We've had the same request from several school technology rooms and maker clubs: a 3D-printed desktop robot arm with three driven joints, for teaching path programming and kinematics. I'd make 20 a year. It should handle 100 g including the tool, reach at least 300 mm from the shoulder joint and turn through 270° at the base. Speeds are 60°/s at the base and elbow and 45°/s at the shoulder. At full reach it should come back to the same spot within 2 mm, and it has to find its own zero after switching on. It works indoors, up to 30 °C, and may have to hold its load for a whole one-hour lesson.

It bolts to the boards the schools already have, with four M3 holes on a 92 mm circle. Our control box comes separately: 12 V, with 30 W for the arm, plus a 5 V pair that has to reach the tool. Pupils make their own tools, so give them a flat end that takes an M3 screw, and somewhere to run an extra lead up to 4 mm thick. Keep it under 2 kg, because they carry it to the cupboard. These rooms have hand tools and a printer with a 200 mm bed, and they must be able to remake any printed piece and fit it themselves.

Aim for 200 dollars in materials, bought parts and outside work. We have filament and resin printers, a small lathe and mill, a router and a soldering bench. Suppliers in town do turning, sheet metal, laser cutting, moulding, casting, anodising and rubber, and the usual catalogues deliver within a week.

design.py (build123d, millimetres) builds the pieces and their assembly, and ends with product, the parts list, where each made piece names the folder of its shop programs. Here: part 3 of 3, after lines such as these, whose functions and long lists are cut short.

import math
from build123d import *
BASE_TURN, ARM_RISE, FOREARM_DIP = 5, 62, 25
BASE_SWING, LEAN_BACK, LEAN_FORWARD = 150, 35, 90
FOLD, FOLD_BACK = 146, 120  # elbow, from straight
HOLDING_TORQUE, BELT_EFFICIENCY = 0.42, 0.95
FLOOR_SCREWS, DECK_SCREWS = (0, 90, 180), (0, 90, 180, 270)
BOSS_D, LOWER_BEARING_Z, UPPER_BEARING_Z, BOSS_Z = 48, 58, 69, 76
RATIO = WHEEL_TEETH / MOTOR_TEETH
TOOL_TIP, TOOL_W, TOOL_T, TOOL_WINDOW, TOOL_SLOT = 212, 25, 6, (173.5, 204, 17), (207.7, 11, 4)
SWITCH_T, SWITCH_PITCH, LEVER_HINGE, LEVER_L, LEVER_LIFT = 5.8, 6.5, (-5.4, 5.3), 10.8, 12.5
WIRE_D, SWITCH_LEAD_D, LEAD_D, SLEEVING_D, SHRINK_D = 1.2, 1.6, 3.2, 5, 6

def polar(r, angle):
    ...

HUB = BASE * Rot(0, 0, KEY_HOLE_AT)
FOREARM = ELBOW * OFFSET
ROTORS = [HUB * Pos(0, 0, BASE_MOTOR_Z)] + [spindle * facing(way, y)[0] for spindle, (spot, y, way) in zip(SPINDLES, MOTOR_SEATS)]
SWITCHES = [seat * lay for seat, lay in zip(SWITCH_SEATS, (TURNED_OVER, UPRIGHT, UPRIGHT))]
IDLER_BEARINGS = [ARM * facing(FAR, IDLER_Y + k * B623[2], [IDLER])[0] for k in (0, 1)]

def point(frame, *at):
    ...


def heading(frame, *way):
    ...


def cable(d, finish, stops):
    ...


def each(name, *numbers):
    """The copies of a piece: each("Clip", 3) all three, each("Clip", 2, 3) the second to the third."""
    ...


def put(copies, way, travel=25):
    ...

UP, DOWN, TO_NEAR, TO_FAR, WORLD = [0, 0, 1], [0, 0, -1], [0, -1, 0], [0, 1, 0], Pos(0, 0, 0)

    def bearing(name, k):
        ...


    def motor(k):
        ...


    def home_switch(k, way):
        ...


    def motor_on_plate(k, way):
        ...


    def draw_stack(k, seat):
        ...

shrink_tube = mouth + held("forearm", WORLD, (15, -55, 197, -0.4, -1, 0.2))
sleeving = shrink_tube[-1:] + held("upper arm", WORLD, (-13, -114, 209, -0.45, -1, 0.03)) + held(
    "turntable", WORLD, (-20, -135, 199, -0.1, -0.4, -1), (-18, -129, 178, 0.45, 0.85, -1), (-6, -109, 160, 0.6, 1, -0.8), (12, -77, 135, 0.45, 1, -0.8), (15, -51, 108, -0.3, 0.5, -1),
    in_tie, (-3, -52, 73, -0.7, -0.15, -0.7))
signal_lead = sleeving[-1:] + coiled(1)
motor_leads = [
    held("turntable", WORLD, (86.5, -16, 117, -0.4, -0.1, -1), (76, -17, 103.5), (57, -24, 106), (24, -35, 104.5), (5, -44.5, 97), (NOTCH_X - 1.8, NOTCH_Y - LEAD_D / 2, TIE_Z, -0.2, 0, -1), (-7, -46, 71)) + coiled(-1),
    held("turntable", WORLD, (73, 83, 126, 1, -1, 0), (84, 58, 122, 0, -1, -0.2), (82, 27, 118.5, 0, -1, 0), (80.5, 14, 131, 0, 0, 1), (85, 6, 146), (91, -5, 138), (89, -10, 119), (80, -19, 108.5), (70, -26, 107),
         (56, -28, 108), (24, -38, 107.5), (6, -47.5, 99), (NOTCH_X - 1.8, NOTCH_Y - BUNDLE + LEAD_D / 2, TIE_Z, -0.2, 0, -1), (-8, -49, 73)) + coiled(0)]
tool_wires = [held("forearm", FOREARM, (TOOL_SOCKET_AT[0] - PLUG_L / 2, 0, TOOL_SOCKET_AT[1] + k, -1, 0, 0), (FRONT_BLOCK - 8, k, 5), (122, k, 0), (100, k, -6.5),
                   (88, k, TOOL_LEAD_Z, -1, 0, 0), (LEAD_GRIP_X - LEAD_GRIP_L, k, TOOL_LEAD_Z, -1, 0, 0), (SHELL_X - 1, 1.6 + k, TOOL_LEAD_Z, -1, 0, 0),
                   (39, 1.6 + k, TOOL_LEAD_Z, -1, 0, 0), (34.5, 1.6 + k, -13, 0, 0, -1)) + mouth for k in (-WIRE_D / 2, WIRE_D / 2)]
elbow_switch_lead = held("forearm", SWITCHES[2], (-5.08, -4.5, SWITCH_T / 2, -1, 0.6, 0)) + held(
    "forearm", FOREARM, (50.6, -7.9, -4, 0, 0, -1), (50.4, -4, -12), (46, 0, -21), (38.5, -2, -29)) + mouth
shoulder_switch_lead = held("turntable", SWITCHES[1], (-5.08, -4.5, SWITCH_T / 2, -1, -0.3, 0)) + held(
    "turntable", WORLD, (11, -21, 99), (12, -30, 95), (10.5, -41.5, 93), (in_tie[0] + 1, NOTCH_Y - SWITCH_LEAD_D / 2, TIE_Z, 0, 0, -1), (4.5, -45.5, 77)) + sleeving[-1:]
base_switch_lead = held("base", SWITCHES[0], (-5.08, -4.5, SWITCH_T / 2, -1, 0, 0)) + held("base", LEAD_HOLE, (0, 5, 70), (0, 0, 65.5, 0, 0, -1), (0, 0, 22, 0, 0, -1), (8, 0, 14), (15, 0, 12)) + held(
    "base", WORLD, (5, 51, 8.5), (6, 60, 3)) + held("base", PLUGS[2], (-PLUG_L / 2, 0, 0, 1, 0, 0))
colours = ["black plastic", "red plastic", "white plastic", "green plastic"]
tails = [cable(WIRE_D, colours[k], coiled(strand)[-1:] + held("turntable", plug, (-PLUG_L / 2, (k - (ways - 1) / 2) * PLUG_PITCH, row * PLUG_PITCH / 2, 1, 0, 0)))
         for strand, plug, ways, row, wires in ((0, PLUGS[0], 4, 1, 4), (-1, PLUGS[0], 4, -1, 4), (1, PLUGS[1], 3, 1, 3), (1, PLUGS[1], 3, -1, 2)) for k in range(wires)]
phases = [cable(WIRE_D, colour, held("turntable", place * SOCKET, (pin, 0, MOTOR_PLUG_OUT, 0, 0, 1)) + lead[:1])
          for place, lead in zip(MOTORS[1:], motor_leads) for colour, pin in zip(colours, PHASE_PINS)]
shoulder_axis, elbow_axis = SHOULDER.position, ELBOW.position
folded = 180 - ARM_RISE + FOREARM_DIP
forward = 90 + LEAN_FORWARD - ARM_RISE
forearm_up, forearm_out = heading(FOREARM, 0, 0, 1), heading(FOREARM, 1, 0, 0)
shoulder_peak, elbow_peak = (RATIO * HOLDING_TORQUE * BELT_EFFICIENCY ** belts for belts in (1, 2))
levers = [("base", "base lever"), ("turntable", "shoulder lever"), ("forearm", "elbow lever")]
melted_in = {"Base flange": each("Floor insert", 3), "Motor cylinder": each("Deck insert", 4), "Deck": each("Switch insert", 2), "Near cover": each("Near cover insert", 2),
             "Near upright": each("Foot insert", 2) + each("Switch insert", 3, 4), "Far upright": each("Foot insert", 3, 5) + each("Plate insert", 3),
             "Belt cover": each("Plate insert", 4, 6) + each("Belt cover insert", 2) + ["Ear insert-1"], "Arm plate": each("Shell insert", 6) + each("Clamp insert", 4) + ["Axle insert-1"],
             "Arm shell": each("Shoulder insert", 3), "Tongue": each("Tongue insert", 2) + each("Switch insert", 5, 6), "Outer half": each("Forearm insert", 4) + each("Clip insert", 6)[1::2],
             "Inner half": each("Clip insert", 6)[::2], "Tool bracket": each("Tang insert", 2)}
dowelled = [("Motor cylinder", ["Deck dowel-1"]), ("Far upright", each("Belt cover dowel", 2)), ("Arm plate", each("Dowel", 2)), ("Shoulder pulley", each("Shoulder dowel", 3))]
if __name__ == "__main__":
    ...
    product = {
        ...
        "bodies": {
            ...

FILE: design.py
            "upper arm": ["Arm plate-1", "Arm shell-1", "Shoulder pulley-1", "Shoulder collar-1", "Shoulder axle-1", "Axle washer-1", "Near spacer-1", "Axle insert-1",
                          "Large bearing inner ring-3", "Near bearing inner ring-1", "Axle bearing outer ring-1", "Axle bearing outer ring-3", "Elbow bearing outer ring-1",
                          *each("Shoulder screw", 3), *each("Shoulder insert", 3), *each("Shoulder dowel", 3), *each("Shell screw", 6), *each("Shell insert", 6), *each("Dowel", 2), "Arm belt-1",
                          "Idler slide-1", "Idler clamp-1", *each("Clamp screw", 4), *each("Clamp insert", 4), "Idler screw-1", "Idler post-1", "Idler sleeve-1", "Idler nut-1",
                          *each("Idler bearing inner ring", 2)],
            "forearm": ["Elbow head-1", "Elbow pulley-1", "Elbow axle-1", "Bearing washer-1", *each("Disc spring", 3, 4), "Axle nut-2", "Axle bearing inner ring-3", "Elbow bearing inner ring-1",
                        "Tongue-1", *each("Tongue screw", 2), *each("Tongue insert", 2), "Lead boot-1", "Boot screw-1", "Outer half-1", "Inner half-1",
                        "Tool bracket-1", *each("Tang screw", 2), *each("Tang insert", 2), "Tool socket-1", *each("Root screw", 2), *each("Seam screw", 2), *each("Forearm insert", 4),
                        *each("Clip", 3), *each("Clip screw", 6), *each("Clip insert", 6), "Home switch-3", *each("Switch screw", 5, 6), *each("Switch insert", 5, 6)],
            "relay": ["Relay wheel-1", "Relay pulley-1", "Relay axle-1", "Axle washer-2", *each("Disc spring", 2), "Axle nut-1", "Axle bearing inner ring-1", "Axle bearing outer ring-2"],
            "shoulder rotor": ["Motor rotor-2", "Motor pulley-1", *each("Pulley screw", 2)],
            "elbow rotor": ["Motor rotor-3", "Motor pulley-2", *each("Pulley screw", 3, 4)],
            "idler": each("Idler bearing outer ring", 2),
            **{name: [f"Switch lever-{k + 1}"] for k, (on, name) in enumerate(levers)},
        },

        "joins": [*[[copy, f"{host}-1", "press"] for host, copies in melted_in.items() for copy in copies],  # knurled inserts, melted in with an iron
                  *[[copy, f"{host}-1", "press"] for host, copies in dowelled for copy in copies],
                  ["Motor plug-1", "Motor socket-2", "press"], ["Motor plug-2", "Motor socket-3", "press"],  # friction locks that pull apart by hand
                  ["Rim tie-1", "Turntable-1", "tie"]],
        # The controller keeps the forearm off the bench, the base, the shoulder motor and the harness, which the ranges reach when taken together.
        # Homing, from where the arm has sunk on the bench: both upper motors turn together and lift it as one to the shoulder's switch, at its back end; there the elbow folds to its switch; the base is last.
        "joints": [
            {"name": "base", "type": "hinge", "on": "base", "moves": "turntable", "at": [0, 0, UPPER_BEARING_Z], "axis": UP, "range": [BASE_TURN - BASE_SWING, BASE_TURN + BASE_SWING]},
            {"name": "shoulder", "type": "hinge", "on": "turntable", "moves": "upper arm", "at": shoulder_axis, "axis": TO_NEAR, "range": [90 - LEAN_BACK - ARM_RISE, forward]},
            {"name": "elbow", "type": "hinge", "on": "upper arm", "moves": "forearm", "at": elbow_axis, "axis": TO_NEAR, "range": [-FOLD_BACK - folded, FOLD - folded]},
            {"name": "relay", "type": "hinge", "on": "upper arm", "moves": "relay", "at": shoulder_axis, "axis": TO_NEAR},
            {"name": "shoulder rotor", "type": "hinge", "on": "turntable", "moves": "shoulder rotor", "at": ROTORS[1].position, "axis": TO_NEAR},
            {"name": "elbow rotor", "type": "hinge", "on": "turntable", "moves": "elbow rotor", "at": ROTORS[2].position, "axis": TO_NEAR},
            {"name": "idler", "type": "hinge", "on": "upper arm", "moves": "idler", "at": IDLER_BEARINGS[1].position, "axis": TO_NEAR},
            *[{"name": name, "type": "hinge", "on": on, "moves": name, "at": point(place, *LEVER_HINGE, SWITCH_T / 2), "axis": heading(place, 0, 0, -1), "range": [0, 10.5]}
              for (on, name), place in zip(levers, SWITCHES)],
        ],
        "couples": [
            {"follows": "shoulder rotor", "drive": "shoulder", "between": ["Motor pulley-1", "Shoulder pulley-1"], "belt": "Shoulder belt-1", "ratio": RATIO},
            {"follows": "relay", "drive": "elbow", "between": ["Relay pulley-1", "Elbow pulley-1"], "belt": "Arm belt-1", "ratio": 1},
            {"follows": "elbow rotor", "drive": "relay", "between": ["Motor pulley-2", "Relay wheel-1"], "belt": "Relay belt-1", "ratio": RATIO},
            {"follows": "idler", "drive": "elbow", "between": ["Idler bearing outer ring-1", "Elbow pulley-1"], "belt": "Arm belt-1", "crossed": True},  # it runs on the belt's back
        ],
        "followers": [{"joint": name, "between": [f"Switch lever-{k + 1}", cam], "toward": -1} for k, ((on, name), cam) in enumerate(zip(levers, ("Turntable-1", "Arm plate-1", "Arm plate-1")))],
        "drives": [
            {"joint": "base", "by": ["Motor case-1", "Motor rotor-1"], "rated": HOLDING_TORQUE / 2, "peak": HOLDING_TORQUE, "speed": 60},
            {"joint": "shoulder", "by": ["Motor case-2", "Motor rotor-2"], "rated": shoulder_peak / 2, "peak": shoulder_peak, "speed": 45},
            {"joint": "elbow", "by": ["Motor case-3", "Motor rotor-3"], "rated": elbow_peak / 2, "peak": elbow_peak, "speed": 60, "with": "shoulder"},
        ],
        "tools": [{"on": "Tool bracket-1", "at": point(FOREARM, TOOL_SLOT[0], 0, 0), "payload_kg": 0.1}],
        # Rails, from the controller's own box: 12 V 5 A through a 5 A fuse and a latching stop button to three chopper drivers; 5 V 1 A for the switches and the tool.
        # The drivers run at 1 A rms and fall to 0.85 A at rest, which still holds the rated torque and keeps the motors between 50 and 60 C; they give 1.7 A for seconds only.
        # The base is stepped at 1/16 and ramped over 0.3 s, one period of the arm's sway on it. With the power off the arm sinks onto its stops or the bench.
        # Driver 1: base motor, by the controller's lead in its open socket. Drivers 2 and 3: shoulder and elbow motors, a four-core lead each to the motor supply plug.
        # Inputs 1 to 3: the normally closed home switches; the base's by its own plug, the others and the tool's 5 V pair by the signal lead to the signal plug. No brakes, no encoders.
        "cables": [cable(SHRINK_D, "black rubber", shrink_tube), cable(SLEEVING_D, "#26262a plastic", sleeving),
                   *[cable(LEAD_D, "black rubber", lead) for lead in (signal_lead, *motor_leads)],
                   *[cable(WIRE_D, colour, wire) for colour, wire in zip(colours, tool_wires)],
                   *[cable(SWITCH_LEAD_D, "black rubber", lead) for lead in (elbow_switch_lead, shoulder_switch_lead, base_switch_lead)], *tails, *phases],
        "order": [
            {"put": ["Base flange-1"]}, put(each("Floor insert", 3), UP),
            {"group": "cylinder", "steps": [{"put": ["Motor cylinder-1"]}, put(motor(1), DOWN, 70), put(each("Motor screw", 4), UP)]}, put("@cylinder", UP),
            *[{"put": [f"Floor screw-{k + 1}"], "path": [[0, 0, 10], [*polar(15, a + BASE_TURN), 0]]} for k, a in enumerate(FLOOR_SCREWS)],
            # The set screws, the hub screws and the shoulder axle go in with medium thread locker. Each home switch is set so that its joint meets the lug 0.25 past the click.
            put(each("Deck insert", 4), UP), put("Deck dowel-1", UP), put("Base hub-1", UP), put(bearing("Large", 1), UP), put("Base spacer-1", UP),
            # The deck settles on the lower bearing, in line with the motor's shaft, before its screws are tightened crosswise.
            put("Deck-1", UP), put(each("Deck screw", 4), UP), put(bearing("Large", 2), UP), *home_switch(1, UP),
            put("Lead tie-1", UP),  # drawn tight round the switch's lead, as a stop above its hole
            {"group": "near side", "steps": [
                {"put": ["Near cover-1"]}, put(each("Near cover insert", 2), TO_FAR), put("Near upright-1", TO_FAR), put(each("Near cover screw", 2), TO_FAR),
                put(each("Foot insert", 2), DOWN), put(bearing("Near", 1), TO_FAR), *home_switch(2, TO_FAR)]},
            {"group": "far side", "steps": [
                {"put": ["Far upright-1"]}, put(each("Foot insert", 3, 5), DOWN), put(each("Plate insert", 3), TO_NEAR), put(each("Belt cover dowel", 2), TO_FAR), put(bearing("Large", 3), TO_NEAR)]},
            # Each upright is pushed to the front end of its mortise while its screws are tightened.
            {"group": "yoke", "steps": [{"put": ["Turntable-1"]}, put("@near side", UP), put("@far side", UP), put(each("Foot screw", 5), DOWN)]},
            put("@yoke", UP), put(each("Hub screw", 4), UP, 70),
            put("Hub set screw-1", heading(HUB, 1, 0, 0), 40),  # through the boss, once the bearings have fixed the hub's height
            {"group": "shell", "steps": [{"put": ["Arm shell-1"]}, put(each("Shoulder insert", 3), TO_FAR), put(bearing("Axle", 3), TO_NEAR)]},
            {"group": "relay pulley", "steps": [{"put": ["Relay pulley-1"]}, put("Axle nut-1", TO_NEAR)]},
            {"group": "arm", "steps": [
                {"put": ["Arm plate-1"]}, put(each("Shell insert", 6), TO_FAR), put([*each("Clamp insert", 4), "Axle insert-1"], TO_NEAR), put(each("Dowel", 2), TO_FAR),
                put(bearing("Axle", 1), TO_FAR), put(bearing("Elbow", 1), TO_FAR),
                put("Idler slide-1", TO_NEAR), put("Idler clamp-1", TO_NEAR), put(each("Clamp screw", 4), TO_NEAR), put("Idler post-1", TO_NEAR), put("Idler screw-1", TO_NEAR, 40),
                put("Idler sleeve-1", TO_FAR), put(bearing("Idler", 1), TO_FAR), put(bearing("Idler", 2), TO_FAR), put("Idler nut-1", TO_FAR),
                put("Elbow pulley-1", TO_FAR, 35), put("@relay pulley", TO_FAR),
                {"put": ["Arm belt-1"], "in_place": "wound"},  # endless: laid over its wheels with the idler slack
                put("@shell", TO_FAR), put(each("Shell screw", 6), TO_FAR), put("Shoulder collar-1", TO_FAR)]},
            put("@arm", UP, 80), put("Near spacer-1", TO_NEAR, 30), put("Axle washer-1", TO_NEAR), put("Shoulder axle-1", TO_NEAR, 35),
            {"group": "shoulder pulley", "steps": [{"put": ["Shoulder pulley-1"]}, put(each("Shoulder dowel", 3), TO_NEAR)]},
            put("@shoulder pulley", TO_FAR, 45), put(each("Shoulder screw", 3), TO_FAR),
            # The shoulder's switch is set now, while the motor isn't yet in the key's way.
            {"group": "shoulder drive", "steps": motor_on_plate(1, TO_FAR)}, put("@shoulder drive", TO_NEAR, 70), put(each("Slot washer", 3), TO_NEAR, 50), put(each("Plate screw", 3), TO_NEAR, 50),
            {"put": ["Shoulder belt-1"], "in_place": "wound"},  # endless: hooked over the motor's pulley and slid onto the wheel with the motor slack
            # The elbow drive is built and tensioned on the bench, in the cover with its open side up.
            {"group": "elbow motor", "steps": motor_on_plate(2, TO_NEAR)},
            {"group": "relay wheel", "steps": [{"put": ["Relay wheel-1"]}, put(bearing("Axle", 2), TO_FAR)]},
            {"group": "elbow drive", "steps": [
                {"put": ["Belt cover-1"]}, put(each("Plate insert", 4, 6), TO_FAR), put([*each("Belt cover insert", 2), "Ear insert-1"], TO_NEAR),
                put("@elbow motor", TO_FAR, 30), put(each("Slot washer", 4, 6), TO_FAR, 50), put(each("Plate screw", 4, 6), TO_FAR, 50), put("@relay wheel", TO_NEAR, 30),
                {"put": ["Relay belt-1"], "in_place": "wound"}]},  # endless: hooked over the motor's pulley and slid onto the wheel with the motor slack
            put("@elbow drive", TO_FAR, 50), put([*each("Belt cover screw", 2), "Ear screw-1"], TO_NEAR, 15),
            *draw_stack(1, "Axle washer-2"), put("Relay axle-1", TO_FAR, 60),  # both draw bolts go to 0.3 N m, three eighths of a turn past first touch
            {"group": "neck", "steps": [{"put": ["Tongue-1"]}, put(each("Tongue insert", 2), TO_FAR), put("Lead boot-1", TO_NEAR), put("Boot screw-1", forearm_up), *home_switch(3, TO_FAR)]},
            {"group": "outer half", "steps": [{"put": ["Outer half-1"]}, put(each("Forearm insert", 4), TO_FAR)]},
            {"group": "bracket", "steps": [{"put": ["Tool bracket-1"]}, put(each("Tang insert", 2), -forearm_up)]},
            {"group": "forearm", "steps": [
                {"put": ["Elbow head-1"]}, put("@neck", forearm_out), put(each("Tongue screw", 2), TO_FAR),
                put("@outer half", TO_NEAR), put("@bracket", TO_FAR, 30), put("Tool socket-1", TO_FAR), put("Inner half-1", TO_FAR),
                put(each("Root screw", 2) + each("Seam screw", 2), TO_FAR, 30), put(each("Tang screw", 2), -forearm_up),
                put(each("Clip insert", 6), forearm_up), put(each("Clip", 3), forearm_up), put(each("Clip screw", 6), forearm_up)]},
            put("@forearm", TO_NEAR, 30), put("Elbow axle-1", TO_NEAR, 80), *draw_stack(2, "Bearing washer-1"), put("Axle nut-2", TO_FAR),
            put(each("Motor plug", 2), [1, 0, 0], 10), put(["Motor supply plug-1", "Signal plug-1", "Base switch plug-1"], UP, 5),
            {"put": ["Rim tie-1", *each("Coil tie", 2)], "in_place": "tied"},
        ],
        "show": [
            {"move": {"base": -50, "shoulder": 45, "elbow": -60}, "seconds": 1.2},
            {"move": {"shoulder": 88, "elbow": -60}, "seconds": 1},
            {"move": {"base": 0, "shoulder": 40, "elbow": -75}, "seconds": 1.2},
            {"move": {"base": 55, "shoulder": 88, "elbow": -60}, "seconds": 1.2},
            {"move": {"base": 0, "shoulder": 0, "elbow": 0}, "seconds": 2},
        ],
        "stands": False,
        "mounted": ["Base flange-1"],
        "spec": {"grams": 1550, "volts": 12, "watts": 30, "mates": [["Base flange-1", "PCD 92"]]},
    }
